College robotics labs and clubs teach parallel robots, but they mostly do it on a screen. They need a desktop hexapod: a small plate carried on six electric linear actuators, which students can program, load, watch and repair with hand tools. It stands on a bench in a dry room at 10 to 30 °C and goes back into a cupboard after class.

It plugs into the lab's control cabinet, which stands to its right. The cabinet gives 12 V and 30 A and can enforce motion limits. It has six two-pole GX12 motor sockets, limited to 5 A each, and six three-pole GX12 sockets that read 10 kΩ position potentiometers. Existing payload boards fix to three M6 screws on a 210 mm circle. Cameras up to 1 kg fix to four M6 on the 50 mm circle of ISO 9409-1.

The maker is a small equipment firm with laser, printers, lathe, mill, saw, sheet bending and welding. It has outside suppliers for casting, moulding, extrusion and stock parts.

| Target | Value |
|---|---|
| Volume | 20 a year |
| Payload on the boards | 5 kg |
| Travel from the middle, one at a time | ±45 mm up and down, ±100 mm sideways, ±15° roll and pitch, ±25° yaw |
| Vertical speed | at least 40 mm/s |
| Repeatability at the plate | ±1 mm |
| Duty | 20%, runs of 5 minutes |
| Power lost | plate stays where it is |
| Space at rest, level, without leads | 500 × 450 mm, 500 mm high when lowered |
| Mass without cabinet | 10 kg at most |
| Cost to make | 1,200 euros at most, without cabinet |

---

**What the legs must do**

The payload is light for six legs. With the plate and the rods, about 7 kg moves. The legs lean 20° at their lowest, so each carries 69 N / (6 × 0.94) = 12 N. Tilted poses share the load unevenly; I estimate up to 65 N on one leg, still to be tested. The harder case is a jam: the cabinet lets a motor draw 5 A, and everything between the two plates must bear what the leg then gives.

Speed therefore picks the drive. I buy a complete 12 V cylinder: 156 N at 45 mm/s, 260 N at 5 A, self-locking, with end switches and a 10 kΩ potentiometer. Building my own would mean 120 sets of motor, screw, switches and sensor a year to assemble and test, and the price leaves no room for that labour. A slower gearing would give force I don't need and miss the 40 mm/s.

**Where the twelve joints go**

Six upright legs would let the plate swing sideways, so the legs must lean. I pair the joints: 310 and 60 mm apart in turn on the base, 57 and 188 mm on the plate. Each leg then runs 126.5 mm sideways, a lean of about 18° at mid stroke. The short sides are nearly as short as the joint brackets allow, with 56 mm flanges below and 54 mm above. A 400 mm long side would make the base 516 mm wide, over the limit; 310 gives 426 mm.

Stroke follows from this. Going 45 mm up and down takes the rods from 8 to 94 mm out, and 100 mm sideways takes the longest one to 91 mm. A 76 mm stroke fails and 101.6 mm does it. A 203 mm stroke would make the lowered rig as tall as mine is raised, 517 mm, and miss the cupboard.

**Tilt at the joints**

Universal joints need crossed pins and bearings at both ends, and a swivel in each leg. M6 rod ends are stock parts, so I use twelve. A bare one tilts only 13°. Moving 100 mm sideways asks for asin(100/430) = 13.4°, and a 15° roll about 16°. So I put a turned spacer on each side of the ball that carries its sphere on to a 7.4 mm neck. That gives acos(7.4/12.7) − asin(6.75/12.7) = 22°.

A leg has no swivel, so yaw also uses up tilt. I lock both eyes of a leg parallel, and the two ends share the twist, which makes about 14° each at 25° of yaw. The cabinet must refuse any pose beyond 18°; the rest covers legs that lag their command.

**Joining rod ends to cylinders**

The cylinder offers a 6.4 mm cross hole at each end, and the rod end has a stud. A fork joins them. A plain M6 bolt would leave 0.4 mm of play at each pin, so 0.8 mm in one leg, out of the 2 mm that ±1 mm allows. It would also leave a hinge beside a ball, and a pushed leg would fold there. So each fork must be drawn hard against the cylinder. I fit an eccentric bush in each ear, with its bore 0.8 mm off centre. Turning it pulls the fork onto its seat, and the nut then clamps the bushes on the cylinder, not on the ears. On the round rod they touch only along short lines, so how far they dent it is to be tested.

The upper fork is straight and seats on the rod's end. The lower one is kinked by 19°, close to the leg's lean, so it stands nearly upright at mid stroke. This keeps the rear pin over the ball and the motor about 10 mm further out than a straight fork would, which leaves more room inside for the leads. The price is that the leg's force passes up to 16 mm beside the pin: 260 N × 0.016 m = 4.2 N m. The heels of the ears carry this in pull, and a saddle under the lug carries it in push.

**Sheets, prints and metal parts**

Two 4 mm steel sheets would weigh 3.8 kg against 0.6 kg in acrylic and put the rig over 10 kg. Aluminium would pass on mass, but acrylic is the cheaper sheet and our laser cuts it with every hole in place. The base has a large window, because the leads sag below the sheet there. The feet sit under the bracket screws, so weight goes straight to the bench.

Brackets, upper forks and feet are printed. At 120 forks of a kind a year a mould doesn't pay, and milling each would cost more than printing it. I choose PETG over PLA because the motors warm the legs, by an estimated 12 K, in a room that may be at 30 °C. Each upper fork is printed on its side so that the pull runs along the layers. The cross holes in brackets and forks are drilled afterwards, through both ears at once.

The lower fork works too hard for a print. At 260 N I estimate 31 MPa at the edge of its bush hole, close to what PETG bears, and if it broke in a jam, the plate could drop with 5 kg on it near students' hands. So I mill this fork from aluminium 6082-T6, which yields only at about 240 MPa, nearly eight times as much. It is tapped M6 for the rod end, as a heat-set insert won't melt into metal, and anodised, because bare aluminium blackens the hands. It still goes on the test bench first. The brackets and upper forks stay in PETG and must bear the same 260 N. That isn't shown yet: the stress at their thinnest sections and across their layers must be worked out before release.

Acrylic and PETG both creep under a screw. Each bracket screw therefore has a disc spring under its nut, pressed to 0.6 mm, where it holds 315 N. Under the bare head that is 315 / 44 mm² = 7 MPa. Spacers and bushes are turned in 303 stainless steel, because they bear on metal and are too thin for a print.

**Leads**

Each cylinder has two 5 mm leads. They hang in loops, three ties gather some of them in pairs, and two more ties lash all twelve to the right rail, six in each. That takes any pull from the cabinet's side. The leads end in GX12 plugs, two-pole for the motors and three-pole for the sensors.

**Assembly and service**

Brackets go on the base first, then the feet, which have a hole for the key so that the screws can still be tightened. Each leg is made up on the bench: inserts, rod ends, forks, bushes. The bushes are set finger-tight with a thin 11 mm spanner; I estimate that 1 N m would split a printed ear. The legs are pinned to the base, then the plate with its brackets is pinned to the legs, and the leads are tied last. A leg comes out with two bolts, its two plugs and the ties on its leads.

**Check against the brief**

- Volume, 20 a year: met; none of the pieces we make needs a mould or die.
- Payload, 5 kg: met with the plate level and central, at 12 N of the 156 N a leg has; tilted and sideways poses are to be tested. I estimate that the sheet gives 0.2 mm at the board screws, to be tested.
- Up and down, ±45 mm: met, ±53 mm. Sideways, ±100 mm: met, with 91 mm of rod and 13.4° of tilt.
- Roll and pitch ±15°, yaw ±25°: to be tested; I estimate 17°, 19° and 32°.
- Vertical speed: met by the cylinder's rating, 45 / 0.96 = 47 mm/s at the top of travel, where it is slowest.
- Repeatability, ±1 mm: to be tested; the potentiometer and the screw decide it now.
- Duty, 20%: met by the rating; the 5-minute run is to be tested for heat in the prints, in a room at 30 °C.
- Power lost: met with the plate level and central, as the cylinders are rated self-locking and carry 12 N each; holding in tilted and sideways poses is to be tested.
- Space: met, 426 × 376 mm, and 410 mm high over the screw heads when lowered.
- Mass: about 8.8 kg estimated with all the hardware, 6.6 kg of it cylinders and 0.13 kg milled forks. The leads may bring it near 9 kg; to be weighed.
- Cabinet: met for plugs and current, as six motors at 3 A draw 18 A, and at their 5 A limit 30 A; its tilt limit is to be confirmed.
- Payload and camera screws: met, both circles are in the plate. The middle gives an estimated 0.45 mm per kilogram, so it suits a camera and not the 5 kg. Boards that reach over the bracket screws need spacers of more than 6 mm.
- Hand tools: met, with one thin spanner to supply.
- Cost: not costed; the whole rig must be added up against the 1,200 euros before we build it. Bought cylinders, stock rod ends, laser-cut acrylic and prints serve it. The milled forks cost more than prints, and how much is still to be worked out.

I see one weak spot, and it stays open. Some mixes of long and short legs lie beyond the rod ends' tilt, so the rig depends on the cabinet's limit. The lab must still confirm that its cabinet can work out the tilt from all six legs together; limits on each leg's length alone won't do.

design.py (build123d, millimetres) builds the pieces and their assembly, and ends with product, the parts list, where each made piece names the folder of its shop programs. Its other words: bodies: what moves as one, the first standing still; joins: how the copies of a body hold; joints: a tree, each at 0 in the pose drawn; loops: pins that close a linkage; cables: drawn only; order: each copy with the way it comes from, and how far; show: about six seconds of the product at work; yearly: how many are made in a year; spec: the ratings, loads, sizes and flows of such a product; drives: what moves each axis; tools: tool points with their payload. Part 1 of 2:

FILE: design.py
"""Desktop Stewart platform: six bought electric cylinders on rod ends between a base frame and a top plate."""

import math

from build123d import *


UP = (Align.CENTER, Align.CENTER, Align.MIN)
DOWN = (Align.CENTER, Align.CENTER, Align.MAX)
LEGS = range(6)  # anticlockwise from the front left

# ---------------------------------------------------------------- base and top plate
BASE_LONG, BASE_SHORT = 310, 60  # between neighbouring balls
TOP_LONG, TOP_SHORT = 188, 57
SHEET = 4
BASE_RIM, TOP_RIM = 27, 27  # from the balls to the edge
WINDOW_LONG, WINDOW_SHORT, WINDOW_R = 251, 33, 15
PAD_D, PAD_H, PAD_SOCKET = 20, 4.5, 1.5
PAD_KEY_HOLE = 6.6  # the 5 mm key reaches each screw through its foot
# 5 kg stand on three M6 screws beside the clevises, where the sheet gives 0.2 mm. At the middle it gives 0.45 mm a kilogram.
LOAD_PCD = 210
SENSOR_PCD = 50  # four M6 round the tool point for a camera or sensor, on the circle of ISO 9409-1-50-4-M6

# ---------------------------------------------------------------- M6 hardware: ISO 4762, ISO 4032, ISO 7089
M6, M6_CLEAR, M6_FIT = 6, 6.6, 6.2
HEAD_D, HEAD_H, HEAD_KEY = 10, 6, 5
NUT_AF, NUT_H = 10, 5.2
WASHER_D, WASHER_BORE, WASHER_T = 12, 6.4, 1.6
FLANGE_SCREW_L, CROSS_BOLT_L = 18, 40
DISC_D, DISC_BORE, DISC_T, DISC_FREE, DISC_SET = 12, 6.2, 0.5, 0.85, 0.6  # a disc spring between each flange nut and its washer: 315 N at this height
INSERT_KNURL, INSERT_L, INSERT_HOLE, INSERT_DEPTH = 8.7, 12.7, 8, 13.8  # M6 heat-set insert and its hole

# ---------------------------------------------------------------- rod end ISO 12240-4, M6
BALL_D, BALL_W = 12.7, 9
EYE_D, EYE_W = 20, 6.75
STUD_END, STUD_THREAD = 36, 22
BALL_TURN = 75  # about the bolt, to each side of upright
# The bare ball tilts 13 degrees. The spacers carry its sphere on to their necks, so that the race is fully borne up to 22.
SPACER_D, SPACER_BORE, SPACER_L = 7.4, 6.1, 3.4
SPACER_LAND, SPACER_RIM_D, SPACER_RIM_T = 0.15, 10, 1
BALL_TILT = math.floor(math.degrees(math.acos(SPACER_D / BALL_D) - math.asin(EYE_W / BALL_D)))  # from the eye's axis to the bolt, lean and twist together
WORK_TILT = 18  # the most that the controller asks for

# ---------------------------------------------------------------- clevises and forks
BASE_FLANGE_D, BASE_FLANGE_T, BASE_PCD, BASE_BALL = 56, 5, 37, 16  # ball: above the flange
TOP_FLANGE_D, TOP_FLANGE_T, TOP_PCD, TOP_BALL = 54, 4, 40, 17
EAR_W, EAR_T, EAR_GAP, EAR_PAST, EAR_R, EAR_ROOT_R, EAR_BEVEL = 20, 4, 16, 11.5, 5, 4, 1.4
NECK_D, NECK_L, NECK_ROOT_R, NECK_SEAT, NECK_HOLE = 16, 13, 0.8, 22, 16  # seat: from the ball to the neck's end
FORK_EAR, FORK_EDGE, LEAD_IN = 3.5, 0.6, 0.4  # from lug or rod to the ear's outer face, the broken outer edges, and the chamfer at each mouth
LOW_W, LOW_GAP, LOW_FLOOR, LOW_PIN = 20, 18.4, 6, 33  # the gap leaves the cast lug 0.2 on each side
KINK = 19  # the lower fork's ears are cut at this slant and seat on the rear cover
HEEL_TIP = 0.1  # taken off the ears' sharp tips
HIGH_W, HIGH_GAP, HIGH_BORE, HIGH_FLOOR, HIGH_PIN, HIGH_PAST, HIGH_R = 19, 17, 20.2, 5, 34, 9, 6
TONGUE_W, NOTCH_SLOPE = 6.5, 3.5

# ---------------------------------------------------------------- the bought actuator: z along the leg from its rear pin, x toward its motor
STROKE, CLOSED = 101.6, 259  # 4 inches between its end switches, and pin to pin when drawn in
PIN_HOLE, PIN_EDGE = 6.4, 10
LUG, LUG_CHAMFER = 18, 4
BOX_R, BOX_BACK, BOX_BACK_W, BOX_CHAMFER, BOX_CORNER_R, BOX_EDGE_R = 20, 19, 21.5, 8.5, 1, 0.7
COVER_H, CASE_H, PLATE_T = 16, 38, 5.5
DIE_LINE_Z, DIE_LINE_W, DIE_LINE_RISE = 22, 0.3, 0.1
SEAM, GASKET_T, GASKET_W = 0.8, 1, 1.8
MOTOR_X, MOTOR_D, MOTOR_L, MOTOR_DOME_D, MOTOR_DIMPLE_D, MOTOR_TIE_X = 35.5, 38, 81, 13, 7, 14.5
MOTOR_SEAMS = (2.5, 75.5, 77.5)
M3, PAN_D, PAN_H, FLAT_HEAD_D, SHANK_L = 3, 5.6, 2.4, 5.6, 3
CASE_SCREWS = [(-10, -15.7), (-10, 15.7), (MOTOR_X + 14.5, 0)]
CORNER_NOTCH_AT, CORNER_NOTCH_R, NOSE_NOTCH_W, NOTCH_DEPTH = (-10.5, 18), 5.5, 6.4, 2.5  # for the heads of the case screws
TAB_ANGLE, TAB_W, TAB_T, TAB_H, TAB_ROOT_R, TAB_SCREW_Z = 48, 8, 3, 13, 1, 6.5
RELIEF_ANGLE, RELIEF_DROP, RELIEF_FLANGE, RELIEF_LIP, RELIEF_L, LEAD_D = 40, 3.5, 11, 2.5, 15, 5
TUBE_R, TUBE_BACK, TUBE_BACK_W, TUBE_L, TUBE_CORNER_R = 15, 19, 21, 160, 0.8
CAP_H, CAP_SCREW_DROP, WIPER_D, WIPER_H, WIPER_PROUD = 10, 5.5, 25, 4, 0.6
ROD_D, TIP_L = 20, 44
ROD_L, GUIDE_D = 182, 20.1

# ---------------------------------------------------------------- the forks' seats on the actuator
# The cross bolt runs in an eccentric bush in each ear, whose flange is the washer that shows. The bolt goes in loose; each bush is then turned
# until its ear is drawn onto its seat and the bolt lies hard on one side of every hole. Push and pull load the bolt the same way, so there is no play.
# Bolt (5.79 to 6), pin hole (6.3 to 6.5), actuator and fork stray by -0.4 to +0.6 together, and the throw takes up 0.8 each way.
# A bush locks itself (0.8 of throw against 1.2 of friction radius), and the nut clamps both on the lug or rod, metal to metal, at 2 N m.
# Each bush is set finger-tight, 0.1 N m at most, with a flat spanner 1.5 thick, which then holds the one under the nut while that is tightened.
BUSH_HOLE, BUSH_D, BUSH_BORE, BUSH_THROW, BUSH_EDGE = 9.5, 9.4, 6.1, 0.8, 0.3
BUSH_FLATS = 11  # square to the throw, so that the spanner lies along the leg and clears the cover
HEEL_FROM, SADDLE_FROM, TOE_RELIEF = -9, 4.5, 0.4  # the lower fork bears on two pads only, this far behind and ahead of the pin
PIN_PLAY = (PIN_HOLE - M6) / 2
BUSH_BACK = PIN_PLAY + (BUSH_BORE - M6) / 2
SET_BACK = BUSH_BACK + (BUSH_HOLE - BUSH_D) / 2
LOW_ACROSS, HIGH_ACROSS = LUG + 2 * FORK_EAR, ROD_D + 2 * FORK_EAR  # over the ears

# ---------------------------------------------------------------- GX12 plugs
PLUG_D, PLUG_L, PLUG_BODY_D, PLUG_SLEEVE_D, PLUG_PITCH, PLUG_X, PLUG_Y = 15, 34, 13, 9.3, 16, 280, -45
LEADS = [(0, 0), (0, 1), (5, 0), (5, 1), (1, 1), (1, 0), (4, 0), (3, 0), (4, 1), (3, 1), (2, 1), (2, 0)]  # from the front plug to the rear one: leg, and 0 motor or 1 sensor

# ---------------------------------------------------------------- cable ties
TIE_W, TIE_T, TIE_HEAD, TIE_BITE, TIE_TAIL = 3.6, 1.2, (6.4, 6.2, 4.6), 0.3, 4  # 3.6 x 140, round two hanging leads
TIES_AT = [((-13, 55, 22), 10, 0), ((-10, -10, 54), 20, 0), ((112, 28, 26), -25, 180)]  # place, heading, and the head's turn from upright
TIE_DIP = 10
# Two more lash the leads to the right rail, six in each, through two holes
ANCHOR_HOLE = 5
ANCHORS = [Pos(158, -5), Pos(106, 82) * Rot(0, 0, -90)]
ANCHOR_HALF = 1.5 * LEAD_D - TIE_BITE  # from the bundle's middle to the strap
ANCHOR_HOLE_Y = ANCHOR_HALF + math.sqrt(ANCHOR_HOLE**2 - TIE_W**2) / 2
BUNDLE_R = 28  # the rear bundle's turn toward the cabinet

# ---------------------------------------------------------------- stations along the leg, drawn in
COVER_Z = PIN_EDGE
CASE_Z = COVER_Z + COVER_H + SEAM
PLATE_Z = CASE_Z + CASE_H + SEAM + PLATE_T  # the plate's top face
TUBE_Z = PLATE_Z + SEAM
CAP_Z = TUBE_Z + TUBE_L + SEAM
RELIEF_Z = COVER_Z + COVER_H - RELIEF_DROP
FORK_L = NECK_SEAT + LOW_PIN  # from the lower ball to the rear pin
BASE_Z = PAD_H - PAD_SOCKET + HEAD_H

# ---------------------------------------------------------------- the pose
PLATE_AT, PLATE_TILT = (-3.5, -7.5, 445), (-4.5, -9)
LEG_ROLL = (7, -1, -17, 3, 16, -14)  # each leg is free to roll between its two balls
ROD_BOLT_HEADING = (35, -32, 203, 78, -5, 170)  # where the head of each rod bolt points
BASE_BOLT_HEAD = (1, 1, -1, -1, 1, 1)  # 1: the head lies inside the frame
LUG_BOLT_HEAD = (1, 1, 1, -1, 1, 1)
TOP_BOLT_HEAD = (1, 1, -1, 1, 1, -1)


# ================================================================ outlines
def corners(front, other):
    """The six corners of a hexagon whose sides are front and other in turn, each turned with its front-like side."""
    apothem = (front + 2 * other) / (2 * math.sqrt(3))
    return [Rot(0, 0, 120 * k) * Pos(side * front / 2, -apothem) for k in range(3) for side in (-1, 1)]


BASE_CORNERS = corners(BASE_LONG, BASE_SHORT)
TOP_CORNERS = corners(TOP_SHORT, TOP_LONG)


def flange_holes(pcd):
    return [Rot(0, 0, 90 * k) * Pos(pcd / 2, 0) for k in range(4)]


def plate_outline(places, rim, pcd):
    with BuildSketch() as plate:
        Polygon(*[(p.position.X, p.position.Y) for p in places], align=None)
        offset(amount=rim)
        with Locations(*[p * hole for p in places for hole in flange_holes(pcd)]):
            Circle(M6_CLEAR / 2, mode=Mode.SUBTRACT)
    return plate.sketch


def box_outline(inset=0.0):
    """The gearbox seen along the leg: round about the motor, with two corners cut off behind the tube."""
    with BuildSketch() as box:
        with BuildLine():
            half = [(-BOX_BACK, BOX_BACK_W / 2), (BOX_CHAMFER - BOX_BACK, BOX_R), (MOTOR_X, BOX_R)]
            Polyline(*half[::-1], *[(x, -y) for x, y in half])
            ThreePointArc((MOTOR_X, -BOX_R), (MOTOR_X + BOX_R, 0), (MOTOR_X, BOX_R))
        make_face()
        if inset:
            offset(amount=-inset, kind=Kind.INTERSECTION)
        fillet(box.vertices().filter_by(lambda v: v.X < 0), BOX_CORNER_R)
    return box.sketch


def tube_outline(inset=0.0):
    """The tube seen along the leg: round about the rod, narrowing to a flat back."""
    corner = Vector(-TUBE_BACK, TUBE_BACK_W / 2)
    touch = math.atan2(corner.Y, corner.X) - math.acos(TUBE_R / corner.length)
    x, y = TUBE_R * math.cos(touch), TUBE_R * math.sin(touch)
    with BuildSketch() as tube:
        with BuildLine():
            Polyline((x, y), (corner.X, corner.Y), (corner.X, -corner.Y), (x, -y))
            ThreePointArc((x, -y), (TUBE_R, 0), (x, y))
        make_face()
        if inset:
            offset(amount=-inset, kind=Kind.INTERSECTION)
        fillet(tube.vertices().group_by(Axis.X)[0], TUBE_CORNER_R)
    return tube.sketch


def motor_outline(inset=0.0):
    with BuildSketch() as can:
        Circle(MOTOR_D / 2 - inset)
    return can.sketch


def turned(*points):
    """Half of a round piece, as radius and height."""
    with BuildSketch(Plane.XZ) as half:
        Polygon(*points, align=None)
    return half.sketch


def mouth(gap, z, size):
    """The chamfers where a gap between two ears opens at the height z."""
    with BuildSketch(Plane.YZ) as flare:
        Polygon((gap / 2, z - size), (gap / 2 + 2 * size, z + size), (-gap / 2 - 2 * size, z + size), (-gap / 2, z - size), align=None)
    return flare.sketch


def side_plane(angle, radius, z):
    """A plane whose normal points away from the leg's axis."""
    out = Vector(1, 0, 0).rotate(Axis.Z, angle)
    return Plane(out * radius + Vector(0, 0, z), x_dir=(0, 0, 1), z_dir=out)


# ================================================================ frame
def make_base_frame():
    with BuildPart() as frame:
        extrude(plate_outline(BASE_CORNERS, BASE_RIM, BASE_PCD), SHEET)
        with BuildSketch() as window:
            Polygon(*[(p.position.X, p.position.Y) for p in corners(WINDOW_LONG, WINDOW_SHORT)], align=None)
            fillet(window.vertices(), WINDOW_R)
        extrude(amount=SHEET, mode=Mode.SUBTRACT)
        with Locations(*[anchor * Pos(0, side * ANCHOR_HOLE_Y) for anchor in ANCHORS for side in (-1, 1)]):
            Hole(ANCHOR_HOLE / 2)
    return frame.part


def make_top_plate():
    with BuildPart() as plate:
        extrude(plate_outline(TOP_CORNERS, TOP_RIM, TOP_PCD), SHEET)
        with PolarLocations(LOAD_PCD / 2, 3, start_angle=-90):
            Hole(M6_CLEAR / 2)
        with PolarLocations(SENSOR_PCD / 2, 4, start_angle=45):
            Hole(M6_CLEAR / 2)
    return plate.part


def make_foot_pad():
    with BuildPart() as pad:
        Cylinder(PAD_D / 2, PAD_H, align=UP)
        fillet(pad.edges().group_by(Axis.Z)[-1], 1)
        chamfer(pad.edges().group_by(Axis.Z)[0], 0.5)
        with Locations((0, 0, PAD_H)):
            CounterBoreHole(PAD_KEY_HOLE / 2, HEAD_D / 2 + 0.1, PAD_SOCKET)
    return pad.part


def clevis(flange_d, flange_t, pcd, ball):
    bolt_z = flange_t + ball
    with BuildPart() as part:
        with BuildSketch(Plane.XZ.offset(EAR_GAP / 2)) as ear:
            Rectangle(EAR_W, bolt_z + EAR_PAST, align=(Align.CENTER, Align.MIN))
            fillet(ear.vertices().group_by(Axis.Y)[-1], EAR_R)
        extrude(amount=EAR_T)
        chamfer(part.edges().group_by(Axis.Y)[-1].sort_by(Axis.Z)[1:], EAR_BEVEL)  # leads the eye in, and lets its stud swing past
        mirror(about=Plane.XZ)
        with BuildSketch(Plane.YZ):
            Rectangle(EAR_GAP + 2 * EAR_T, flange_t + EAR_ROOT_R, align=(Align.CENTER, Align.MIN))
            with Locations((0, flange_t + EAR_ROOT_R)):
                SlotOverall(EAR_GAP, 2 * EAR_ROOT_R, mode=Mode.SUBTRACT)
        extrude(amount=EAR_W / 2, both=True)
        with Locations(Plane.XZ.shift_origin((0, 0, bolt_z))):
            Hole(M6_FIT / 2)
        with BuildSketch():
            Circle(flange_d / 2)
            with Locations(*flange_holes(pcd)):
                Circle(M6_CLEAR / 2, mode=Mode.SUBTRACT)
        extrude(amount=flange_t)
    return part.part


def make_base_clevis():
    return clevis(BASE_FLANGE_D, BASE_FLANGE_T, BASE_PCD, BASE_BALL)


def make_top_clevis():
    return clevis(TOP_FLANGE_D, TOP_FLANGE_T, TOP_PCD, TOP_BALL)


SPACER_CENTRE = SPACER_L + BALL_W / 2  # the ball's centre, above the spacer's rim


def on_ball(z):
    """The radius and height of the ball's sphere, carried on into the spacer."""
    return math.sqrt(BALL_D**2 / 4 - (SPACER_CENTRE - z) ** 2), z


def spacer_profile():
    """From the rim, which is wide on the printed ear, through the neck and up the sphere to the face on the ball."""
    flare, neck = (SPACER_RIM_D - SPACER_D) / 2, SPACER_CENTRE - math.sqrt(BALL_D**2 - SPACER_D**2) / 2
    head = on_ball(SPACER_L - SPACER_LAND)
    return [(SPACER_RIM_D / 2, 0), (SPACER_RIM_D / 2, SPACER_RIM_T), (SPACER_D / 2, SPACER_RIM_T + flare), on_ball(neck), head, (head[0], SPACER_L)]


def make_ball_spacer():
    *shank, head, face = spacer_profile()
    with BuildPart() as spacer:
        with BuildSketch(Plane.XZ):
            with BuildLine():
                Polyline(head, face, (0, SPACER_L), (0, 0), *shank)
                ThreePointArc(shank[-1], on_ball((shank[-1][1] + head[1]) / 2), head)
            make_face()
        revolve(axis=Axis.Z)
        Hole(SPACER_BORE / 2)
    return spacer.part


def bush_profile():
    """From the end that bears on the lug or rod to the flange's outer face."""
    r = BUSH_D / 2
    return [(r - BUSH_EDGE, -FORK_EAR), (r, BUSH_EDGE - FORK_EAR), (r, 0), (WASHER_D / 2, 0), (WASHER_D / 2, WASHER_T)]


def make_eccentric_bush():
    with BuildPart() as bush:
        revolve(turned((0, -FORK_EAR), *bush_profile(), (0, WASHER_T)), Axis.Z)
        Box(BUSH_FLATS, 2 * WASHER_D, 2 * WASHER_D, mode=Mode.INTERSECT)
        with Locations((-BUSH_THROW, 0)):
            Hole(BUSH_BORE / 2)
    return bush.part


def fork_neck():
    r, blend = NECK_D / 2, NECK_ROOT_R
    with BuildPart() as neck:
        with BuildSketch(Plane.XZ):
            with BuildLine():
                Polyline((r + blend, NECK_L), (0, NECK_L), (0, 0), (r - 0.5, 0), (r, 0.5), (r, NECK_L - blend))
                RadiusArc((r, NECK_L - blend), (r + blend, NECK_L), blend)
            make_face()
        revolve(axis=Axis.Z)
    return neck.part


def stud_hole():
    r = INSERT_HOLE / 2
    return turned((0, 0), (r + LEAD_IN, 0), (r, LEAD_IN), (r, INSERT_DEPTH), (M6_CLEAR / 2, INSERT_DEPTH), (M6_CLEAR / 2, NECK_HOLE), (0, NECK_HOLE))


def tapped_hole():
    """For the stud in the milled lower fork, which needs no insert."""
    r = M6 / 2
    return turned((0, 0), (r + LEAD_IN, 0), (r, LEAD_IN), (r, NECK_HOLE), (0, NECK_HOLE))


KNEE = Pos(0, 0, LOW_PIN) * Rot(0, KINK, 0)  # the actuator's rear pin, in the lower fork
LOW_HOLE, HIGH_HOLE = (KNEE * Pos(BUSH_THROW, 0, -SET_BACK)).position, Vector(BUSH_THROW, 0, HIGH_PIN - SET_BACK)


def make_lower_fork():
    """The leg's force passes 15.5 mm beside the bolt: 4 N m at 260 N. In pull the ears' heels bear it, in push the saddle, both at about 13 MPa."""
    floor = NECK_L + LOW_FLOOR
    crest = (KNEE * Pos(SADDLE_FROM, 0, -LUG / 2)).position
    foot = crest.Z - (LOW_W / 2 - crest.X) * math.tan(math.radians(KINK))
    tip = LOW_PIN + PIN_EDGE / math.cos(math.radians(KINK)) + LOW_W / 2 * math.tan(math.radians(KINK))
    with BuildPart() as fork:
        with Locations((0, 0, NECK_L)):
            Box(LOW_W, LOW_ACROSS, tip - HEEL_TIP - NECK_L, align=UP)
        chamfer(fork.edges().filter_by(Axis.Z), FORK_EDGE)
        split(bisect_by=Plane(KNEE).offset(PIN_EDGE), keep=Keep.BOTTOM)
        with BuildSketch(Plane(KNEE * Rot(90, 0, 0))):  # ahead of their heels the ears clear the cover
            Polygon((HEEL_FROM, PIN_EDGE), (HEEL_FROM + 1, PIN_EDGE - TOE_RELIEF), (LOW_W, PIN_EDGE - TOE_RELIEF), (LOW_W, PIN_EDGE), align=None)
        extrude(amount=LOW_ACROSS, both=True, mode=Mode.SUBTRACT)
        with BuildSketch(Plane.YZ) as gap:
            with Locations((0, floor)):
                Rectangle(LOW_GAP, LOW_PIN + PIN_EDGE, align=(Align.CENTER, Align.MIN))
            fillet(gap.vertices().group_by(Axis.Y)[0], 1.5)
        extrude(amount=LOW_W, both=True, mode=Mode.SUBTRACT)
        extrude(KNEE * mouth(LOW_GAP, PIN_EDGE, 2 * LEAD_IN), LOW_W, both=True, mode=Mode.SUBTRACT)
        with BuildSketch(Plane.XZ):  # the saddle under the front of the lug's end, with an upright back for the cutter
            Polygon((crest.X, floor), (LOW_W / 2, floor), (LOW_W / 2, foot), (crest.X, crest.Z), align=None)
        extrude(amount=LOW_GAP / 2, both=True)
        with Locations(Plane.XZ.shift_origin(LOW_HOLE)):
            Hole(BUSH_HOLE / 2)
        add(fork_neck())
        revolve(tapped_hole(), Axis.Z, mode=Mode.SUBTRACT)
    return fork.part


def make_upper_fork():
    floor, seat, far, bore = NECK_L + HIGH_FLOOR, HIGH_PIN - PIN_EDGE, HIGH_PIN + HIGH_PAST, HIGH_BORE / 2
    with BuildPart() as fork:
        with BuildSketch(Plane.XZ) as ear:
            with Locations((0, NECK_L)):
                Rectangle(HIGH_W, far - NECK_L, align=(Align.CENTER, Align.MIN))
            fillet(ear.vertices().group_by(Axis.Y)[-1], HIGH_R)
        extrude(amount=HIGH_ACROSS / 2, both=True)
        chamfer(fork.edges().filter_by(Axis.Y, reverse=True), FORK_EDGE)
        with BuildSketch(Plane.YZ):  # the tongue bears on the rod's end, so that the fork stays in line
            half = [(TONGUE_W / 2, seat), (TONGUE_W / 2, floor), (TONGUE_W / 2 + 1.5, floor), (HIGH_GAP / 2, floor + NOTCH_SLOPE), (HIGH_GAP / 2, far)]
            Polygon(*half, *[(-y, z) for y, z in half[::-1]], align=None)
        extrude(amount=HIGH_W, both=True, mode=Mode.SUBTRACT)
        revolve(turned((0, seat), (bore, seat), (bore, far - LEAD_IN), (bore + LEAD_IN, far), (0, far)), Axis.Z, mode=Mode.SUBTRACT)
        with Locations(Plane.XZ.shift_origin(HIGH_HOLE)):
            Hole(BUSH_HOLE / 2)
        add(fork_neck())
        revolve(stud_hole(), Axis.Z, mode=Mode.SUBTRACT)
    return fork.part


# ================================================================ the bought actuator, from outside; its gears, screw, end switches and potentiometer stay undrawn
RELIEF_WAYS = [Pos(MOTOR_X, 0) * Rot(0, 0, side * RELIEF_ANGLE) for side in (-1, 1)]
TAB_SEATS = [side_plane(side * TAB_ANGLE, TUBE_R + TAB_T, TAB_SCREW_Z).location for side in (-1, 1)]  # in the motor plate
BACK_SEAT = side_plane(180, TUBE_BACK, TAB_SCREW_Z - SEAM).location  # in the tube
CAP_SEAT = side_plane(180, TUBE_BACK, TUBE_L + SEAM - CAP_SCREW_DROP).location


def make_rear_cover():
    notch_x, notch_y = CORNER_NOTCH_AT
    with BuildPart() as cover:
        extrude(box_outline(), COVER_H)
        fillet(cover.edges().group_by(Axis.Z)[0], BOX_EDGE_R)
        extrude(box_outline(GASKET_W), COVER_H + SEAM)
        with BuildSketch() as lug:
            Rectangle(LUG, LUG)
            chamfer(lug.vertices(), LUG_CHAMFER)
        extrude(amount=-PIN_EDGE - LUG / 2)
        chamfer(cover.edges().group_by(Axis.Z)[0], LEAD_IN)
        with Locations(Plane.XZ.shift_origin((0, 0, -PIN_EDGE))):
            Hole(PIN_HOLE / 2)
        with BuildSketch():
            with Locations((notch_x, notch_y), (notch_x, -notch_y)):
                Circle(CORNER_NOTCH_R)
            with Locations((CASE_SCREWS[-1][0] + NOSE_NOTCH_W / 2, 0)):
                SlotCenterToCenter(NOSE_NOTCH_W, NOSE_NOTCH_W)
        extrude(amount=NOTCH_DEPTH, mode=Mode.SUBTRACT)
        with Locations(*[(x, y, NOTCH_DEPTH) for x, y in CASE_SCREWS]):
            Cylinder(M3 / 2, SHANK_L, align=UP, mode=Mode.SUBTRACT)
        with Locations(*[way * side_plane(0, BOX_R, RELIEF_Z - COVER_Z).location for way in RELIEF_WAYS]):
            Hole(LEAD_D / 2, LEAD_D)
    return cover.part


def make_gear_case():
    with BuildPart() as case:
        extrude(box_outline(), CASE_H)
        extrude(box_outline(GASKET_W), CASE_H + SEAM)
        with BuildSketch(Plane.XY.offset(DIE_LINE_Z)):  # the line that the die leaves on the back and the sides
            add(box_outline(-DIE_LINE_RISE))
            split(bisect_by=Plane.YZ.offset(MOTOR_X + BOX_R / 4), keep=Keep.BOTTOM)
        extrude(amount=DIE_LINE_W)
    return case.part


def make_motor_plate():
    with BuildPart() as plate:
        extrude(box_outline(), -PLATE_T)
        with BuildSketch():
            with Locations(*[Rot(0, 0, side * TAB_ANGLE) * Pos(TUBE_R, 0) for side in (-1, 1)]):
                RectangleRounded(2 * TAB_T, TAB_W, 0.8)
        extrude(amount=TAB_H)
        deck = plate.faces().filter_by(Plane.XY).group_by(Axis.Z)[1][0]
        fillet([edge for wire in deck.inner_wires() for edge in wire.edges()], TAB_ROOT_R)
        fillet(deck.outer_wire().edges() + plate.edges().group_by(Axis.Z)[-1], BOX_EDGE_R)
        extrude(tube_outline(), TAB_H, dir=(0, 0, 1), mode=Mode.SUBTRACT)
        extrude(tube_outline(GASKET_W), SEAM, dir=(0, 0, 1))
        extrude(Pos(MOTOR_X, 0) * motor_outline(GASKET_W), SEAM)
        with Locations(*TAB_SEATS):
            Hole(M3 / 2, 2 * TAB_T)
    return plate.part


def make_gasket(outline):
    """Its seam squeezes it by a fifth. The origin lies in the middle of its thickness."""
    with BuildPart() as gasket:
        extrude(outline(), GASKET_T / 2, both=True)
        extrude(outline(GASKET_W), GASKET_T / 2, both=True, mode=Mode.SUBTRACT)
    return gasket.part


def make_strain_relief():
    """Moulded on the lead, which runs along x; the origin is the middle of the cover's round end."""
    root = BOX_R + RELIEF_LIP
    with BuildPart() as relief:
        with BuildSketch(Plane.YZ):
            RectangleRounded(RELIEF_FLANGE, RELIEF_FLANGE, 2.5)
        extrude(amount=root)
        Cylinder(BOX_R, 2 * RELIEF_FLANGE, mode=Mode.SUBTRACT)
        with BuildSketch():
            Polygon((root, 0), (BOX_R + RELIEF_L, 0), (BOX_R + RELIEF_L, 3.8), (root, 4.8), align=None)
            with Locations(*[(root + 3.2 * k, 4.9 - k / 4) for k in (1, 2, 3)]):
                Circle(0.8, mode=Mode.SUBTRACT)
        revolve(axis=Axis.X)
        with Locations(Plane.YZ):
            Hole(LEAD_D / 2)
    return relief.part


def make_motor():
    with BuildPart() as motor:
        Cylinder(MOTOR_D / 2, MOTOR_L, align=UP)
        with Locations((0, 0, MOTOR_L)):
            Cylinder(MOTOR_DOME_D / 2, 2, align=UP)
        fillet(motor.edges().filter_by(GeomType.CIRCLE).filter_by(lambda e: e.center().Z > MOTOR_L + 1 or e.center().Z > 1 and e.radius > MOTOR_DOME_D), 1)
        with Locations((0, 0, MOTOR_L + 2)):
            Cone(MOTOR_DIMPLE_D / 2 - 1, MOTOR_DIMPLE_D / 2, 0.5, align=DOWN, mode=Mode.SUBTRACT)
        for z in MOTOR_SEAMS:  # of the two end shields
            revolve(turned((MOTOR_D / 2 - 0.4, z), (MOTOR_D, z), (MOTOR_D, z + 0.4), (MOTOR_D / 2 - 0.4, z + 0.4)), Axis.Z, mode=Mode.SUBTRACT)
        with Locations((-MOTOR_TIE_X, 0, MOTOR_L), (MOTOR_TIE_X, 0, MOTOR_L)):
            add(make_pan_screw())
    return motor.part


def make_outer_tube():
    with BuildPart() as tube:
        extrude(tube_outline(), TUBE_L, dir=(0, 0, 1))
        extrude(tube_outline(GASKET_W), TUBE_L + SEAM, dir=(0, 0, 1))
        Hole(GUIDE_D / 2)
        with Locations(BACK_SEAT):
            Hole(M3 / 2, SHANK_L)
        with Locations(CAP_SEAT):
            CounterSinkHole(M3 / 2, FLAT_HEAD_D / 2, SHANK_L, 90)
    return tube.part


def make_tube_cap():
    with BuildPart() as cap:
        extrude(tube_outline(), CAP_H, dir=(0, 0, 1))
        chamfer(cap.edges().group_by(Axis.Z)[-1], 0.3)
        with Locations((0, 0, CAP_H)):
            CounterBoreHole(GUIDE_D / 2, WIPER_D / 2, WIPER_H - WIPER_PROUD)
    return cap.part


def make_wiper():
    with BuildPart() as wiper:
        Cylinder(WIPER_D / 2, WIPER_H, align=UP)
        fillet(wiper.edges().group_by(Axis.Z)[-1], WIPER_PROUD - 0.1)
        Hole(ROD_D / 2)
    return wiper.part


def make_rod():
    """The origin is the middle of its pin hole."""
    r, seam = ROD_D / 2, PIN_EDGE - TIP_L
    with BuildPart() as rod:
        with Locations((0, 0, PIN_EDGE)):
            Cylinder(r, ROD_L, align=DOWN)
        chamfer(rod.edges().group_by(Axis.Z)[-1], 0.5)
        revolve(turned((r, seam - 0.2), (r, seam + 0.2), (r - 0.2, seam)), Axis.Z, mode=Mode.SUBTRACT)
        with Locations(Plane.XZ):
            Hole(PIN_HOLE / 2)
    return rod.part


def cross_recess(size):
    with BuildSketch() as cross:
        Rectangle(size, size / 4)
        Rectangle(size / 4, size)
    return cross.sketch


def make_pan_screw():
    with BuildPart() as screw:
        Cylinder(PAN_D / 2, PAN_H, align=UP)
        fillet(screw.edges().group_by(Axis.Z)[-1], 1.3)
        Cylinder(M3 / 2, SHANK_L, align=DOWN)
        extrude(Pos(0, 0, PAN_H) * cross_recess(M3), -1.4, mode=Mode.SUBTRACT)
    return screw.part


def make_cap_screw():
    with BuildPart() as screw:
        revolve(turned((0, -SHANK_L), (M3 / 2, -SHANK_L), (M3 / 2, (M3 - FLAT_HEAD_D) / 2), (FLAT_HEAD_D / 2, 0), (0, 0)), Axis.Z)
        extrude(cross_recess(M3), -1, mode=Mode.SUBTRACT)
    return screw.part


# ================================================================ other bought parts
def make_socket_screw(length):
    with BuildPart() as screw:
        Cylinder(HEAD_D / 2, HEAD_H, align=UP)
        Cylinder(M6 / 2, length, align=DOWN)
        chamfer(screw.edges().group_by(Axis.Z)[0] + screw.edges().group_by(Axis.Z)[-1], 0.55)
        with BuildSketch(Plane.XY.offset(HEAD_H)):
            RegularPolygon(HEAD_KEY / 2, 6, major_radius=False)
        extrude(amount=-0.55 * HEAD_H, mode=Mode.SUBTRACT)
    return screw.part


def make_hex_nut(thread, across, height):
    with BuildPart() as nut:
        with BuildSketch():
            RegularPolygon(across / 2, 6, major_radius=False)
        extrude(amount=height)
        rim, corner, rise = 0.49 * across, 0.6 * across, 0.06 * across
        revolve(turned((thread / 2, 0), (rim, 0), (corner, rise), (corner, height - rise), (rim, height), (thread / 2, height)), Axis.Z, mode=Mode.INTERSECT)
    return nut.part


def make_ring(bore, outside, height):
    with BuildPart() as ring:
        Cylinder(outside / 2, height, align=UP)
        Hole(bore / 2)
    return ring.part


def make_disc_spring():
    """At its free height; its nut presses it down to DISC_SET."""
    with BuildPart() as disc:
        revolve(turned((DISC_D / 2, 0), (DISC_D / 2, DISC_T), (DISC_BORE / 2, DISC_FREE), (DISC_BORE / 2, DISC_FREE - DISC_T)), Axis.Z)
    return disc.part


def make_insert():
    """Its knurls melt 0.35 into the wall of the hole; they are left off"""
    with BuildPart() as insert:
        Cylinder(INSERT_HOLE / 2, INSERT_L, align=DOWN)
        Hole(M6 / 2)
    return insert.part


def make_rod_end():
    neck = -(BALL_D + EYE_D) / 4
    with BuildPart() as body:
        with BuildSketch(Plane.XZ):
            with BuildLine():
                x, z = EYE_D / 2 * math.cos(math.radians(45)), -EYE_D / 2 * math.sin(math.radians(45))
                ThreePointArc((x, z), (0, EYE_D / 2), (-x, z))
                Polyline((-x, z), (-2, z - x + 2), (2, z - x + 2), (x, z))
            make_face()
        extrude(amount=EYE_W / 2, both=True)
        chamfer(body.edges().filter_by(Axis.Y, reverse=True), 0.7)
        revolve(turned((0, -STUD_END), (M6 / 2 - 0.7, -STUD_END), (M6 / 2, 1 - STUD_END), (M6 / 2, neck), (0, neck)), Axis.Z)
        with Locations((0, EYE_W / 2, 0), (0, -EYE_W / 2, 0)):  # the race lies a little below the eye's faces
            Cylinder(7.4, 0.7, rotation=(90, 0, 0), mode=Mode.SUBTRACT)
        Sphere(BALL_D / 2 + 0.03, rotation=(90, 0, 0), mode=Mode.SUBTRACT)
    return body.part


def make_rod_end_ball():
    with BuildPart() as ball:
        Sphere(BALL_D / 2, rotation=(90, 0, 0))
        Box(2 * BALL_D, BALL_W, 2 * BALL_D, mode=Mode.INTERSECT)
        Cylinder(M6 / 2, BALL_W, rotation=(90, 0, 0), mode=Mode.SUBTRACT)
    return ball.part


def make_cable_tie():
    """Drawn tight round two leads that run side by side along x, with its head on top."""
    with BuildPart() as tie:
        with BuildSketch(Plane.YZ):
            SlotCenterToCenter(LEAD_D, LEAD_D + 2 * (TIE_T - TIE_BITE))
            SlotCenterToCenter(LEAD_D, LEAD_D - 2 * TIE_BITE, mode=Mode.SUBTRACT)
        extrude(amount=TIE_W / 2, both=True)
        with Locations((0, 0, LEAD_D / 2)):
            Box(*TIE_HEAD, align=UP)
            Box(TIE_W, TIE_T, TIE_HEAD[2] + TIE_TAIL, align=UP)
    return tie.part


def make_anchor_tie():
    """Drawn tight round the rail and six leads that lie on it along x, three on three; the rail's top face is z = 0."""
    top = 2 * LEAD_D - TIE_BITE
    with BuildPart() as tie:
        with BuildSketch(Plane.YZ) as strap:
            with Locations((0, -SHEET)):
                Rectangle(2 * ANCHOR_HALF, SHEET + top, align=(Align.CENTER, Align.MIN))
            fillet(strap.vertices().group_by(Axis.Y)[-1], LEAD_D / 2 - TIE_BITE)
            inside = strap.sketch_local
            offset(amount=TIE_T)
            add(inside, mode=Mode.SUBTRACT)
        extrude(amount=TIE_W / 2, both=True)
        with Locations((0, 0, top + TIE_BITE)):
            Box(*TIE_HEAD, align=UP)
    return tie.part


def make_plug(poles):
    """The front lies on z = 0 and the lead leaves along +z."""
    with BuildPart() as plug:
        Cylinder(PLUG_SLEEVE_D / 2, 12, align=UP)
        with Locations((0, PLUG_SLEEVE_D / 2 - 0.2, 0)):
            Box(1.8, 0.9, 8, align=UP)  # the key
        with BuildSketch(Plane.XY.offset(3.5)):
            Circle(PLUG_D / 2)
            with PolarLocations(PLUG_D / 2, 12, start_angle=15):
                Circle(0.6, mode=Mode.SUBTRACT)
        extrude(amount=8.5)
        revolve(turned((0, 12), (PLUG_BODY_D / 2, 12), (PLUG_BODY_D / 2, PLUG_L - 11), (4.5, PLUG_L - 8), (4.5, PLUG_L), (0, PLUG_L)), Axis.Z)
        with Locations((0, 0, PLUG_L - 3.5)):
            Box(PLUG_BODY_D, 5, 5)  # the cable clamp
        with Locations((0, 0, PLUG_L)):
            Hole(LEAD_D / 2, 12)
        with PolarLocations(2.7, poles, start_angle=90 + 180 / poles):
            Cylinder(0.55, 8, align=UP, mode=Mode.SUBTRACT)
    return plug.part


# ================================================================ where everything lies
FLIP = Rot(180, 0, 0)
PLATE = Pos(*PLATE_AT) * Rot(0, PLATE_TILT[1], 0) * Rot(PLATE_TILT[0], 0, 0)
BASE_CLEVISES = [Pos(0, 0, BASE_Z + SHEET) * corner for corner in BASE_CORNERS]
TOP_CLEVISES = [PLATE * corner * Rot(0, 180, 0) for corner in TOP_CORNERS]
BASE_BALLS = [clevis_at * Pos(0, 0, BASE_FLANGE_T + BASE_BALL) for clevis_at in BASE_CLEVISES]
TOP_BALLS = [clevis_at * Pos(0, 0, TOP_FLANGE_T + TOP_BALL) for clevis_at in TOP_CLEVISES]


def point(place, x=0.0, y=0.0, z=0.0):
    return (place * Pos(x, y, z)).position


def way(place, x=0.0, y=0.0, z=0.0):
    return (point(place, x, y, z) - place.position).normalized()


def square_to(axis, vector):
    return (vector - axis * vector.dot(axis)).normalized()


def turned_to(place, y_way):
    """The same place, turned about its z until its y lies nearest to y_way."""
    z = way(place, z=1)
    return Plane(place.position, x_dir=square_to(z, y_way).cross(z), z_dir=z).location


def extension(low, high):
    """How far a rod stands out when its balls lie at low and high."""
    aside, along = FORK_L * math.sin(math.radians(KINK)), FORK_L * math.cos(math.radians(KINK))
    return math.sqrt((high - low).length ** 2 - aside**2) - along - CLOSED - HIGH_PIN - NECK_SEAT


class Leg:
    """The places of one leg's parts, worked out from its two balls."""

    def __init__(self, i):
        self.i, self.inward = i, 1 - 2 * (i % 2)  # inward: along the leg's y, toward the middle of the frame
        low, high = BASE_BALLS[i].position, TOP_BALLS[i].position
        chord = (high - low).normalized()
        lean = square_to(chord, way(BASE_BALLS[i], x=self.inward))
        swing = math.degrees(math.asin(FORK_L * math.sin(math.radians(KINK)) / (high - low).length))
        foot = Plane(low, x_dir=lean, z_dir=chord).location * Rot(0, 0, LEG_ROLL[i]) * Rot(0, swing - KINK, 0)
        self.lower_fork = foot * Pos(0, 0, NECK_SEAT)
        self.case = foot * Pos(0, 0, FORK_L) * Rot(0, KINK, 0)
        self.out = extension(low, high)
        self.rod_pin = turned_to(self.case * Pos(0, 0, CLOSED + self.out), Vector(1, 0, 0).rotate(Axis.Z, ROD_BOLT_HEADING[i]))
        self.upper_fork = self.rod_pin * Pos(0, 0, HIGH_PIN) * FLIP
        self.lower_end = foot * FLIP  # on every leg both eyes are locked parallel to the rear pin
        self.upper_end = turned_to(self.upper_fork * Pos(0, 0, -NECK_SEAT) * FLIP, way(self.case, y=1))
        self.tube = self.case * Pos(0, 0, TUBE_Z)
        self.tube_screws = [self.case * Pos(0, 0, PLATE_Z) * seat for seat in TAB_SEATS] + [self.tube * BACK_SEAT]
        self.reliefs = [self.case * relief * Pos(0, 0, RELIEF_Z) for relief in RELIEF_WAYS]


def across(place, head, width):
    """The seat of a cross bolt's first washer, on the side that head says, and the width that the bolt clamps."""
    return place * Rot(-90 * head, 0, 0) * Pos(0, 0, width / 2), width

legs = [Leg(i) for i in LEGS]
CLEVIS_W = EAR_GAP + 2 * EAR_T
PIVOTS = [across(ball, head, CLEVIS_W) for ball, head in zip(BASE_BALLS + TOP_BALLS, BASE_BOLT_HEAD + TOP_BOLT_HEAD)]
LUG_BOLTS = [across(leg.case * Pos(0, 0, -PIN_PLAY), leg.inward * head, LOW_ACROSS) for leg, head in zip(legs, LUG_BOLT_HEAD)]
ROD_BOLTS = [across(leg.rod_pin * Pos(0, 0, PIN_PLAY), 1, HIGH_ACROSS) for leg in legs]
CROSS_BOLTS = PIVOTS + LUG_BOLTS + ROD_BOLTS
BUSH_SEATS = ([across(leg.case * Pos(BUSH_THROW, 0, -BUSH_BACK), leg.inward * head, LOW_ACROSS) for leg, head in zip(legs, LUG_BOLT_HEAD)]
              + [across(leg.rod_pin * Pos(BUSH_THROW, 0, BUSH_BACK), 1, HIGH_ACROSS) for leg in legs])
BASE_HOLES = [clevis_at * hole for clevis_at in BASE_CLEVISES for hole in flange_holes(BASE_PCD)]
TOP_HOLES = [clevis_at * hole for clevis_at in TOP_CLEVISES for hole in flange_holes(TOP_PCD)]
FLANGE_SEATS = [hole * Pos(0, 0, BASE_FLANGE_T) for hole in BASE_HOLES] + [hole * Pos(0, 0, TOP_FLANGE_T) for hole in TOP_HOLES]
ROD_ENDS = [leg.lower_end for leg in legs] + [leg.upper_end for leg in legs]
FORKS = [leg.lower_fork for leg in legs] + [leg.upper_fork for leg in legs]
ANCHOR_TIES = [Pos(0, 0, BASE_Z + SHEET) * anchor for anchor in ANCHORS]
HANGING_TIES = [Pos(*at) * Rot(0, 0, heading) * Rot(0, TIE_DIP, 0) * Rot(head, 0, 0) for at, heading, head in TIES_AT]
PLUGS = [Pos(PLUG_X, PLUG_Y + k * PLUG_PITCH, PLUG_D / 2) * Rot(0, -90, 0) * Rot(0, 0, -90) for k in range(len(LEADS))]
MOTOR_PLUGS, SENSOR_PLUGS = ([plug for plug, (_, relief) in zip(PLUGS, LEADS) if relief == kind] for kind in (0, 1))


if __name__ == "__main__":
    base_frame, top_plate, foot_pad = make_base_frame(), make_top_plate(), make_foot_pad()
    base_clevis, top_clevis, ball_spacer = make_base_clevis(), make_top_clevis(), make_ball_spacer()
    lower_fork, upper_fork, insert = make_lower_fork(), make_upper_fork(), make_insert()
    bush, disc_spring, anchor_tie = make_eccentric_bush(), make_disc_spring(), make_anchor_tie()
    rod_end, ball = make_rod_end(), make_rod_end_ball()
    flange_screw, cross_bolt = make_socket_screw(FLANGE_SCREW_L), make_socket_screw(CROSS_BOLT_L)
    nut, washer = make_hex_nut(M6, NUT_AF, NUT_H), make_ring(WASHER_BORE, WASHER_D, WASHER_T)
    rear_cover, gear_case, motor_plate = make_rear_cover(), make_gear_case(), make_motor_plate()
    case_gasket, tube_gasket, motor_gasket = make_gasket(box_outline), make_gasket(tube_outline), make_gasket(motor_outline)
    pan_screw, cap_screw, relief, motor = make_pan_screw(), make_cap_screw(), make_strain_relief(), make_motor()
    outer_tube, tube_cap, wiper, rod = make_outer_tube(), make_tube_cap(), make_wiper(), make_rod()
    motor_plug, sensor_plug, cable_tie = make_plug(2), make_plug(3), make_cable_tie()

    assembly = Compound(children=[
        Pos(0, 0, BASE_Z) * base_frame,  # Base frame-1
        PLATE * top_plate,  # Top plate-1
        *[place * base_clevis for place in BASE_CLEVISES],  # Base clevis
        *[place * top_clevis for place in TOP_CLEVISES],  # Top clevis
        *[hole * Pos(0, 0, -SHEET) * FLIP * flange_screw for hole in BASE_HOLES + TOP_HOLES],  # Flange screw
        *[seat * washer for seat in FLANGE_SEATS],  # Flange washer
        *[seat * Pos(0, 0, WASHER_T) * disc_spring for seat in FLANGE_SEATS],  # Disc spring
        *[seat * Pos(0, 0, WASHER_T + DISC_SET) * Rot(0, 0, 30) * nut for seat in FLANGE_SEATS],  # Flange nut
        *[hole * Pos(0, 0, -SHEET - BASE_Z) * foot_pad for hole in BASE_HOLES],  # Foot pad
        *[place * rod_end for place in ROD_ENDS],  # Rod end
        *[place * ball for place in BASE_BALLS + TOP_BALLS],  # Rod end ball
        *[place * Rot(90 * side, 0, 0) * Pos(0, 0, -BALL_W / 2 - SPACER_L) * ball_spacer for place in BASE_BALLS + TOP_BALLS for side in (-1, 1)],  # Ball spacer
        *[seat * Pos(0, 0, WASHER_T) * cross_bolt for seat, width in CROSS_BOLTS],  # Cross bolt
        *[seat * washer for seat, width in PIVOTS],  # Head washer
        *[seat * Pos(0, 0, -width) * FLIP * washer for seat, width in PIVOTS],  # Nut washer
        *[place * bush for seat, width in BUSH_SEATS for place in (seat, seat * Pos(0, 0, -width) * FLIP)],  # Eccentric bush
        *[seat * Pos(0, 0, -width - WASHER_T) * FLIP * nut for seat, width in CROSS_BOLTS],  # Bolt nut
        *[place * FLIP * nut for place in FORKS],  # Jam nut
        *[leg.upper_fork * FLIP * insert for leg in legs],  # Fork insert
        *[leg.lower_fork * lower_fork for leg in legs],  # Lower fork
        *[leg.upper_fork * upper_fork for leg in legs],  # Upper fork
        *[leg.case * Pos(0, 0, COVER_Z) * rear_cover for leg in legs],  # Rear cover
        *[leg.case * Pos(0, 0, CASE_Z) * gear_case for leg in legs],  # Gear case
        *[leg.case * Pos(0, 0, PLATE_Z) * motor_plate for leg in legs],  # Motor plate
        *[leg.case * Pos(0, 0, z - SEAM / 2) * case_gasket for leg in legs for z in (CASE_Z, PLATE_Z - PLATE_T)],  # Case gasket
        *[leg.case * Pos(x, y, COVER_Z + NOTCH_DEPTH) * FLIP * pan_screw for leg in legs for x, y in CASE_SCREWS],  # Case screw
        *[place * relief for leg in legs for place in leg.reliefs],  # Strain relief
        *[leg.case * Pos(MOTOR_X, 0, TUBE_Z - SEAM / 2) * motor_gasket for leg in legs],  # Motor gasket
        *[leg.case * Pos(MOTOR_X, 0, TUBE_Z) * motor for leg in legs],  # Motor
        *[leg.tube * outer_tube for leg in legs],  # Outer tube
        *[leg.case * Pos(0, 0, z - SEAM / 2) * tube_gasket for leg in legs for z in (TUBE_Z, CAP_Z)],  # Tube gasket
        *[place * pan_screw for leg in legs for place in leg.tube_screws],  # Tube screw
        *[leg.case * Pos(0, 0, CAP_Z) * tube_cap for leg in legs],  # Tube cap
        *[leg.tube * CAP_SEAT * cap_screw for leg in legs],  # Cap screw
        *[leg.case * Pos(0, 0, CAP_Z + CAP_H + WIPER_PROUD - WIPER_H) * wiper for leg in legs],  # Wiper
        *[leg.rod_pin * rod for leg in legs],  # Rod
        *[place * motor_plug for place in MOTOR_PLUGS],  # Motor plug
        *[place * sensor_plug for place in SENSOR_PLUGS],  # Sensor plug
        *[place * cable_tie for place in HANGING_TIES],  # Cable tie
        *[place * anchor_tie for place in ANCHOR_TIES],  # Anchor tie
    ])


# ================================================================ the product
def made(folder, material, finish, **more):
    return {"folder": folder, "material": material, "finish": finish, **more}


def bought(name, finish, **more):
    return {"bought": name, "finish": finish, **more}


def thread(male, d, pitch, start, end):
    return {"male": male, "d": d, "pitch": pitch, "from": start, "to": end}


ORANGE, GREY, RED = "#f47a1f plastic", "#868c90 paint", "#9c3f36 rubber"
ROD_END = "rod end SA6 T/K to ISO 12240-4, M6 stud, pear-shaped eye, 6 kN"
ACTUATOR = "electric linear actuator 12 V, 156 N, 45 mm/s, stroke 101.6, 3 A rated, 5 A peak, 20% duty, self-locking, with end switches and 10k potentiometer, IP54"

# The actuator is bought whole and tested, with its two leads on. These are the parts of it that show, each with its number in one unit.
# Their grams are estimates that take in what each part holds: 1.1 kg in all.
ACTUATOR_PARTS = {
    "Rear cover": (1, GREY, "zinc alloy", 110),
    "Gear case": (1, GREY, "zinc alloy", 210),
    "Motor plate": (1, GREY, "zinc alloy", 100),
    "Case gasket": (2, RED, "rubber NBR", 0.3),
    "Case screw": (3, "zinc steel", "steel", 0.5),
    "Strain relief": (2, "black rubber", "rubber", 1),
    "Motor gasket": (1, RED, "rubber NBR", 0.2),
    "Motor": (1, "#8f989b zinc steel", "steel", 350),
    "Outer tube": (1, "anodised aluminium", "aluminium", 190),
    "Tube gasket": (2, RED, "rubber NBR", 0.2),
    "Tube screw": (3, "zinc steel", "steel", 0.5),
    "Tube cap": (1, "black plastic", "acetal", 7),
    "Cap screw": (1, "zinc steel", "steel", 0.2),
    "Wiper": (1, "black rubber", "rubber NBR", 0.9),
    "Rod": (1, "anodised aluminium", "aluminium", 110),
}

# Every thread is set with a thread lock that is safe on plastics; it is not listed under joins
# Each flange screw goes a quarter turn past finger-tight, by its key, while an open spanner holds the nut. Its disc spring then holds 315 N
# (404 if pressed flat): 7 to 9 MPa under the bare head, and creep of 0.03 mm costs a tenth. Four hold a clevis against 280 N sideways, twice what a leg gives.
# The pivot nuts take 1 N m, once the eye has been swung both ways to centre its spacers on the ball.
PIECES = {
    "Base frame": made("base_frame", "acrylic", "#a67e58 plastic"),  # clear sheet with its brown paper left on
    "Top plate": made("top_plate", "acrylic", "clear"),
    "Base clevis": made("base_clevis", "PETG", ORANGE),
    "Top clevis": made("top_clevis", "PETG", ORANGE),
    "Lower fork": made("lower_fork", "aluminium 6082-T6", "anodised aluminium", threads=[thread(False, M6, 1, [0, 0, 0], [0, 0, STUD_END - NECK_SEAT])]),
    "Upper fork": made("upper_fork", "PETG", ORANGE),
    "Foot pad": made("foot_pad", "PETG", "black plastic"),
    "Ball spacer": made("ball_spacer", "stainless steel 303", "stainless steel"),
    "Eccentric bush": made("eccentric_bush", "stainless steel 303", "stainless steel"),
    **{name: bought(ACTUATOR, finish, material=material, grams=grams) for name, (each, finish, material, grams) in ACTUATOR_PARTS.items()},
    "Flange screw": bought(f"ISO4762 M6x{FLANGE_SCREW_L}", "zinc steel"),
    "Cross bolt": bought(f"ISO4762 M6x{CROSS_BOLT_L}", "blackened steel"),
    **{name: bought("ISO7089 M6", "zinc steel") for name in ("Flange washer", "Head washer", "Nut washer")},
    **{name: bought("ISO4032 M6", "zinc steel") for name in ("Flange nut", "Bolt nut", "Jam nut")},
    "Disc spring": bought(f"disc spring {DISC_D} x {DISC_BORE} x {DISC_T}, free height {DISC_FREE}, 326 N", "zinc steel", material="spring steel 51CrV4", grams=0.33, flexible=True),
    "Fork insert": bought(f"heat-set insert M6 x {INSERT_L}, knurl {INSERT_KNURL}, for a hole of {INSERT_HOLE}", "brass", material="brass", grams=3, threads=[thread(False, M6, 1, [0, 0, 0], [0, 0, -INSERT_L])]),
    "Rod end": bought(ROD_END, "zinc steel", material="zinc steel", grams=13.6, threads=[thread(True, M6, 1, [0, 0, -STUD_END], [0, 0, STUD_THREAD - STUD_END])]),
    "Rod end ball": bought(ROD_END, "chrome", material="bearing steel", grams=5.4),
    **{name: bought("cable tie 3.6 x 140, nylon, 180 N", "black plastic", material="pa66", grams=0.7, flexible=True) for name in ("Cable tie", "Anchor tie")},
    "Motor plug": bought("GX aviation plug GX12-2, 2 contacts, 5 mm cable, 125 V, 5 A", "nickel", material="zinc alloy, nickel plated", grams=12),
    "Sensor plug": bought("GX aviation plug GX12-3, 3 contacts, 5 mm cable, 125 V, 5 A", "nickel", material="zinc alloy, nickel plated", grams=12),
}


def own(name, i, each=1):
    """Leg i's copies of a piece that each leg has so many of."""
    return [f"{name}-{i * each + k + 1}" for k in range(each)]


def one(name, i):
    return own(name, i)[0]


def bolt_set(k):
    """Bolt k, what lies under its head and under its nut, and the nut: 0 to 11 in the clevises, 12 to 23 in the forks."""
    under = [one("Head washer", k), one("Nut washer", k)] if k < len(PIVOTS) else own("Eccentric bush", k - len(PIVOTS), 2)
    return [one("Cross bolt", k), *under, one("Bolt nut", k)]


FLANGE_PARTS = ("Flange screw", "Flange washer", "Disc spring", "Flange nut")


def clevis_set(k):
    """All that is fast to clevis k: 0 to 5 on the base, 6 to 11 on the plate."""
    return [copy for name in FLANGE_PARTS for copy in own(name, k, 4)] + [one("Rod end ball", k), *own("Ball spacer", k, 2), *bolt_set(k)]


def fork_set(k):
    return [one(name, k) for name in ("Rod end", "Jam nut")] + bolt_set(12 + k)


def actuator_case(i):
    return [copy for name, (each, *_) in ACTUATOR_PARTS.items() if name != "Rod" for copy in own(name, i, each)]


# Each fork's bushes draw it tight onto the cover or the rod's end, so it moves with its link.
BODIES = {"base": ["Base frame-1"], "plate": ["Top plate-1", *own("Top clevis", 0, 6), *[copy for i in LEGS for copy in clevis_set(6 + i)]]}
JOINS = [[pad, screw, "glue"] for pad, screw in zip(own("Foot pad", 0, 24), own("Flange screw", 0, 24))]
JOINS += [[tie, "Base frame-1", "tie"] for tie in own("Anchor tie", 0, len(ANCHORS))]
JOINTS, LOOPS, DRIVES = [], [], []


def ball_range(ball_at, rod_end_at, sense):
    bolt, eye, stud = way(ball_at, y=1), way(rod_end_at, y=1), way(rod_end_at, z=-1)
    eye *= math.copysign(1, eye.dot(bolt))
    first = bolt.cross(min(Vector(1, 0, 0), Vector(0, 1, 0), Vector(0, 0, 1), key=lambda v: round(abs(v.dot(bolt)), 6))).normalized()
    used = bolt.cross(eye).normalized() * (sense * bolt.get_angle(eye))
    tilt, lean = used.dot(first), used.dot(bolt.cross(first))
    turn = sense * math.degrees(math.atan2(stud.dot(way(ball_at, x=1)), stud.dot(way(ball_at, z=1))))
    limits = {"tilt": (math.sqrt(BALL_TILT**2 - lean**2), tilt), "lean": (math.sqrt(BALL_TILT**2 - tilt**2), lean), "turn": (BALL_TURN, turn)}
    return {name: [math.ceil(-most - off), math.floor(most - off)] for name, (most, off) in limits.items()}


def tilt_needed(low, high):
    """The angle from eye to bolt at a leg's worse end. A leg has no swivel, but rolls about the line of its balls and so shares its twist between them."""
    chord, bolts = Axis(low.position, high.position - low.position), [way(low, y=1), way(high, y=1)]
    eye = square_to(chord.direction, bolts[0])
    return min(max(eye.rotate(chord, roll).get_angle(bolt) for bolt in bolts) for roll in range(-BALL_TILT, BALL_TILT + 1))


# The work space. The controller accepts only poses in which no leg's tilt_needed passes WORK_TILT, 4 degrees short of the rod ends' limit.
# From the level pose at mid stroke that is, one at a time: 52 mm up or down, 120 mm sideways, 17 degrees of roll, 19 of pitch, 32 of yaw,
# or the whole stroke of any one leg. Every pose whose six legs differ by 34 mm or less lies inside it.
SQUARE = {f"lower ball {leg.i + 1}.lean": sum(ball_range(BASE_BALLS[leg.i], leg.lower_end, 1)["lean"]) / 2 for leg in legs if abs(LEG_ROLL[leg.i]) > BALL_TILT / 2}
for leg in legs:
    i, n = leg.i, leg.i + 1
    cylinder = f"cylinder {n}"
    BODIES[cylinder] = [one("Lower fork", i), *actuator_case(i), *fork_set(i)]
    BODIES[f"rod {n}"] = [one("Rod", i), one("Upper fork", i), one("Fork insert", i), *fork_set(6 + i)]
    JOINTS.append({"name": f"lower ball {n}", "type": "ball", "on": "base", "moves": cylinder, "at": BASE_BALLS[i].position, "axis": way(BASE_BALLS[i], y=1),
                   "range": ball_range(BASE_BALLS[i], leg.lower_end, 1)})
    JOINTS.append({"name": f"leg {n}", "type": "slide", "on": cylinder, "moves": f"rod {n}", "at": point(leg.case, z=CAP_Z), "axis": way(leg.case, z=1),
                   "range": [-leg.out, STROKE - leg.out], "after": dict(SQUARE)})
    if i < 4:
        JOINTS[-1]["after"] |= {f"leg {low.i + 1}": round(STROKE / 2 - low.out, 1) for low in legs[4:]}
    DRIVES.append({"joint": f"leg {n}", "by": [one("Outer tube", i), one("Rod", i)], "rated": 156, "peak": 260, "speed": 45})
    JOINS += [[one("Fork insert", i), one("Upper fork", i), "press"]]  # melted in with a hot iron
    if i:
        LOOPS.append({"between": [f"rod {n}", "plate"], "type": "ball", "at": TOP_BALLS[i].position, "axis": way(TOP_BALLS[i], y=1)})
    else:
        JOINTS.append({"name": "upper ball 1", "type": "ball", "on": "rod 1", "moves": "plate", "at": TOP_BALLS[i].position, "axis": way(TOP_BALLS[i], y=1),
                       "range": ball_range(TOP_BALLS[i], leg.upper_end, -1)})


# ---------------------------------------------------------------- order of assembly
def put(copies, source=None, travel=30, **more):
    step = {"put": [copies] if isinstance(copies, str) else copies, **more}
    return {**step, "from": source, "travel": travel} if source else step


def group(name, steps, source, travel, **more):
    return [{"group": name, "steps": steps}, put(f"@{name}", source, travel, **more)]


def bolting(k):
    head = way(CROSS_BOLTS[k][0], z=1)
    bolt, under_head, under_nut, bolt_nut = bolt_set(k)
    return [put(under_head, head, 6), put(bolt, head, CROSS_BOLT_L + 1), put(under_nut, -head, 15), put(bolt_nut, -head, 15)]


def fork_steps(k, fork):
    out = way(FORKS[k], z=-1)
    rod_end_steps = [put([one("Rod end", k), one("Rod end ball", k)]), put(one("Jam nut", k), -out, 25)]
    insert_steps = [put(one("Fork insert", k - 6), out, 15)] if k >= 6 else []  # the lower forks are tapped
    return [put(fork), *insert_steps, *group(f"rod end {k + 1}", rod_end_steps, out, 20)]


def leg_steps(leg):
    i, n, up = leg.i, leg.i + 1, way(leg.case, z=1)
    return [
        put([*actuator_case(i), one("Rod", i)]),
        *group(f"lower fork {n}", fork_steps(i, one("Lower fork", i)), -up, 25),
        *bolting(12 + i),
        *group(f"upper fork {n}", fork_steps(6 + i, one("Upper fork", i)), up, 25),
        *bolting(18 + i),
    ]


def flanging(first, clevis_name, up):
    """Six clevises onto their plate, from the side that up points to."""
    screws, washers, springs, nuts = ([copy for k in range(first, first + 6) for copy in own(name, k, 4)] for name in FLANGE_PARTS)
    return [put(own(clevis_name, 0, 6), up, 10), put(screws, -up, 25), put(washers, up, 35), put(springs, up, 35), put(nuts, up, 35)]


def pivoting(k):
    """Each spacer slides in beside the eye, from the side on which the eye's twist leaves it more room."""
    ball_at, eye = (BASE_BALLS + TOP_BALLS)[k], way(ROD_ENDS[k], y=1)
    aside = way(ball_at, x=math.copysign(1, eye.dot(way(ball_at, x=1)) * eye.dot(way(ball_at, y=1))))
    return [put(spacer, path=[aside * side * 19, way(ball_at, y=-1) * 45]) for spacer, side in zip(own("Ball spacer", k, 2), (-1, 1))] + bolting(k)


UPWARD, PLATE_UP = Vector(0, 0, 1), way(PLATE, z=1)
ORDER = [put("Base frame-1"), *flanging(0, "Base clevis", UPWARD), put(own("Foot pad", 0, 24), -UPWARD, 10)]
for leg in legs:
    ORDER += [*group(f"leg unit {leg.i + 1}", leg_steps(leg), UPWARD, 30), *pivoting(leg.i)]
ORDER += group("platform", [put("Top plate-1"), *flanging(6, "Top clevis", -PLATE_UP)], PLATE_UP, 40)
for leg in legs:
    ORDER += pivoting(6 + leg.i)
ORDER += [put(own("Motor plug", 0, 6) + own("Sensor plug", 0, 6), UPWARD, 20), put(own("Anchor tie", 0, len(ANCHORS)) + own("Cable tie", 0, len(TIES_AT)), in_place="tied")]
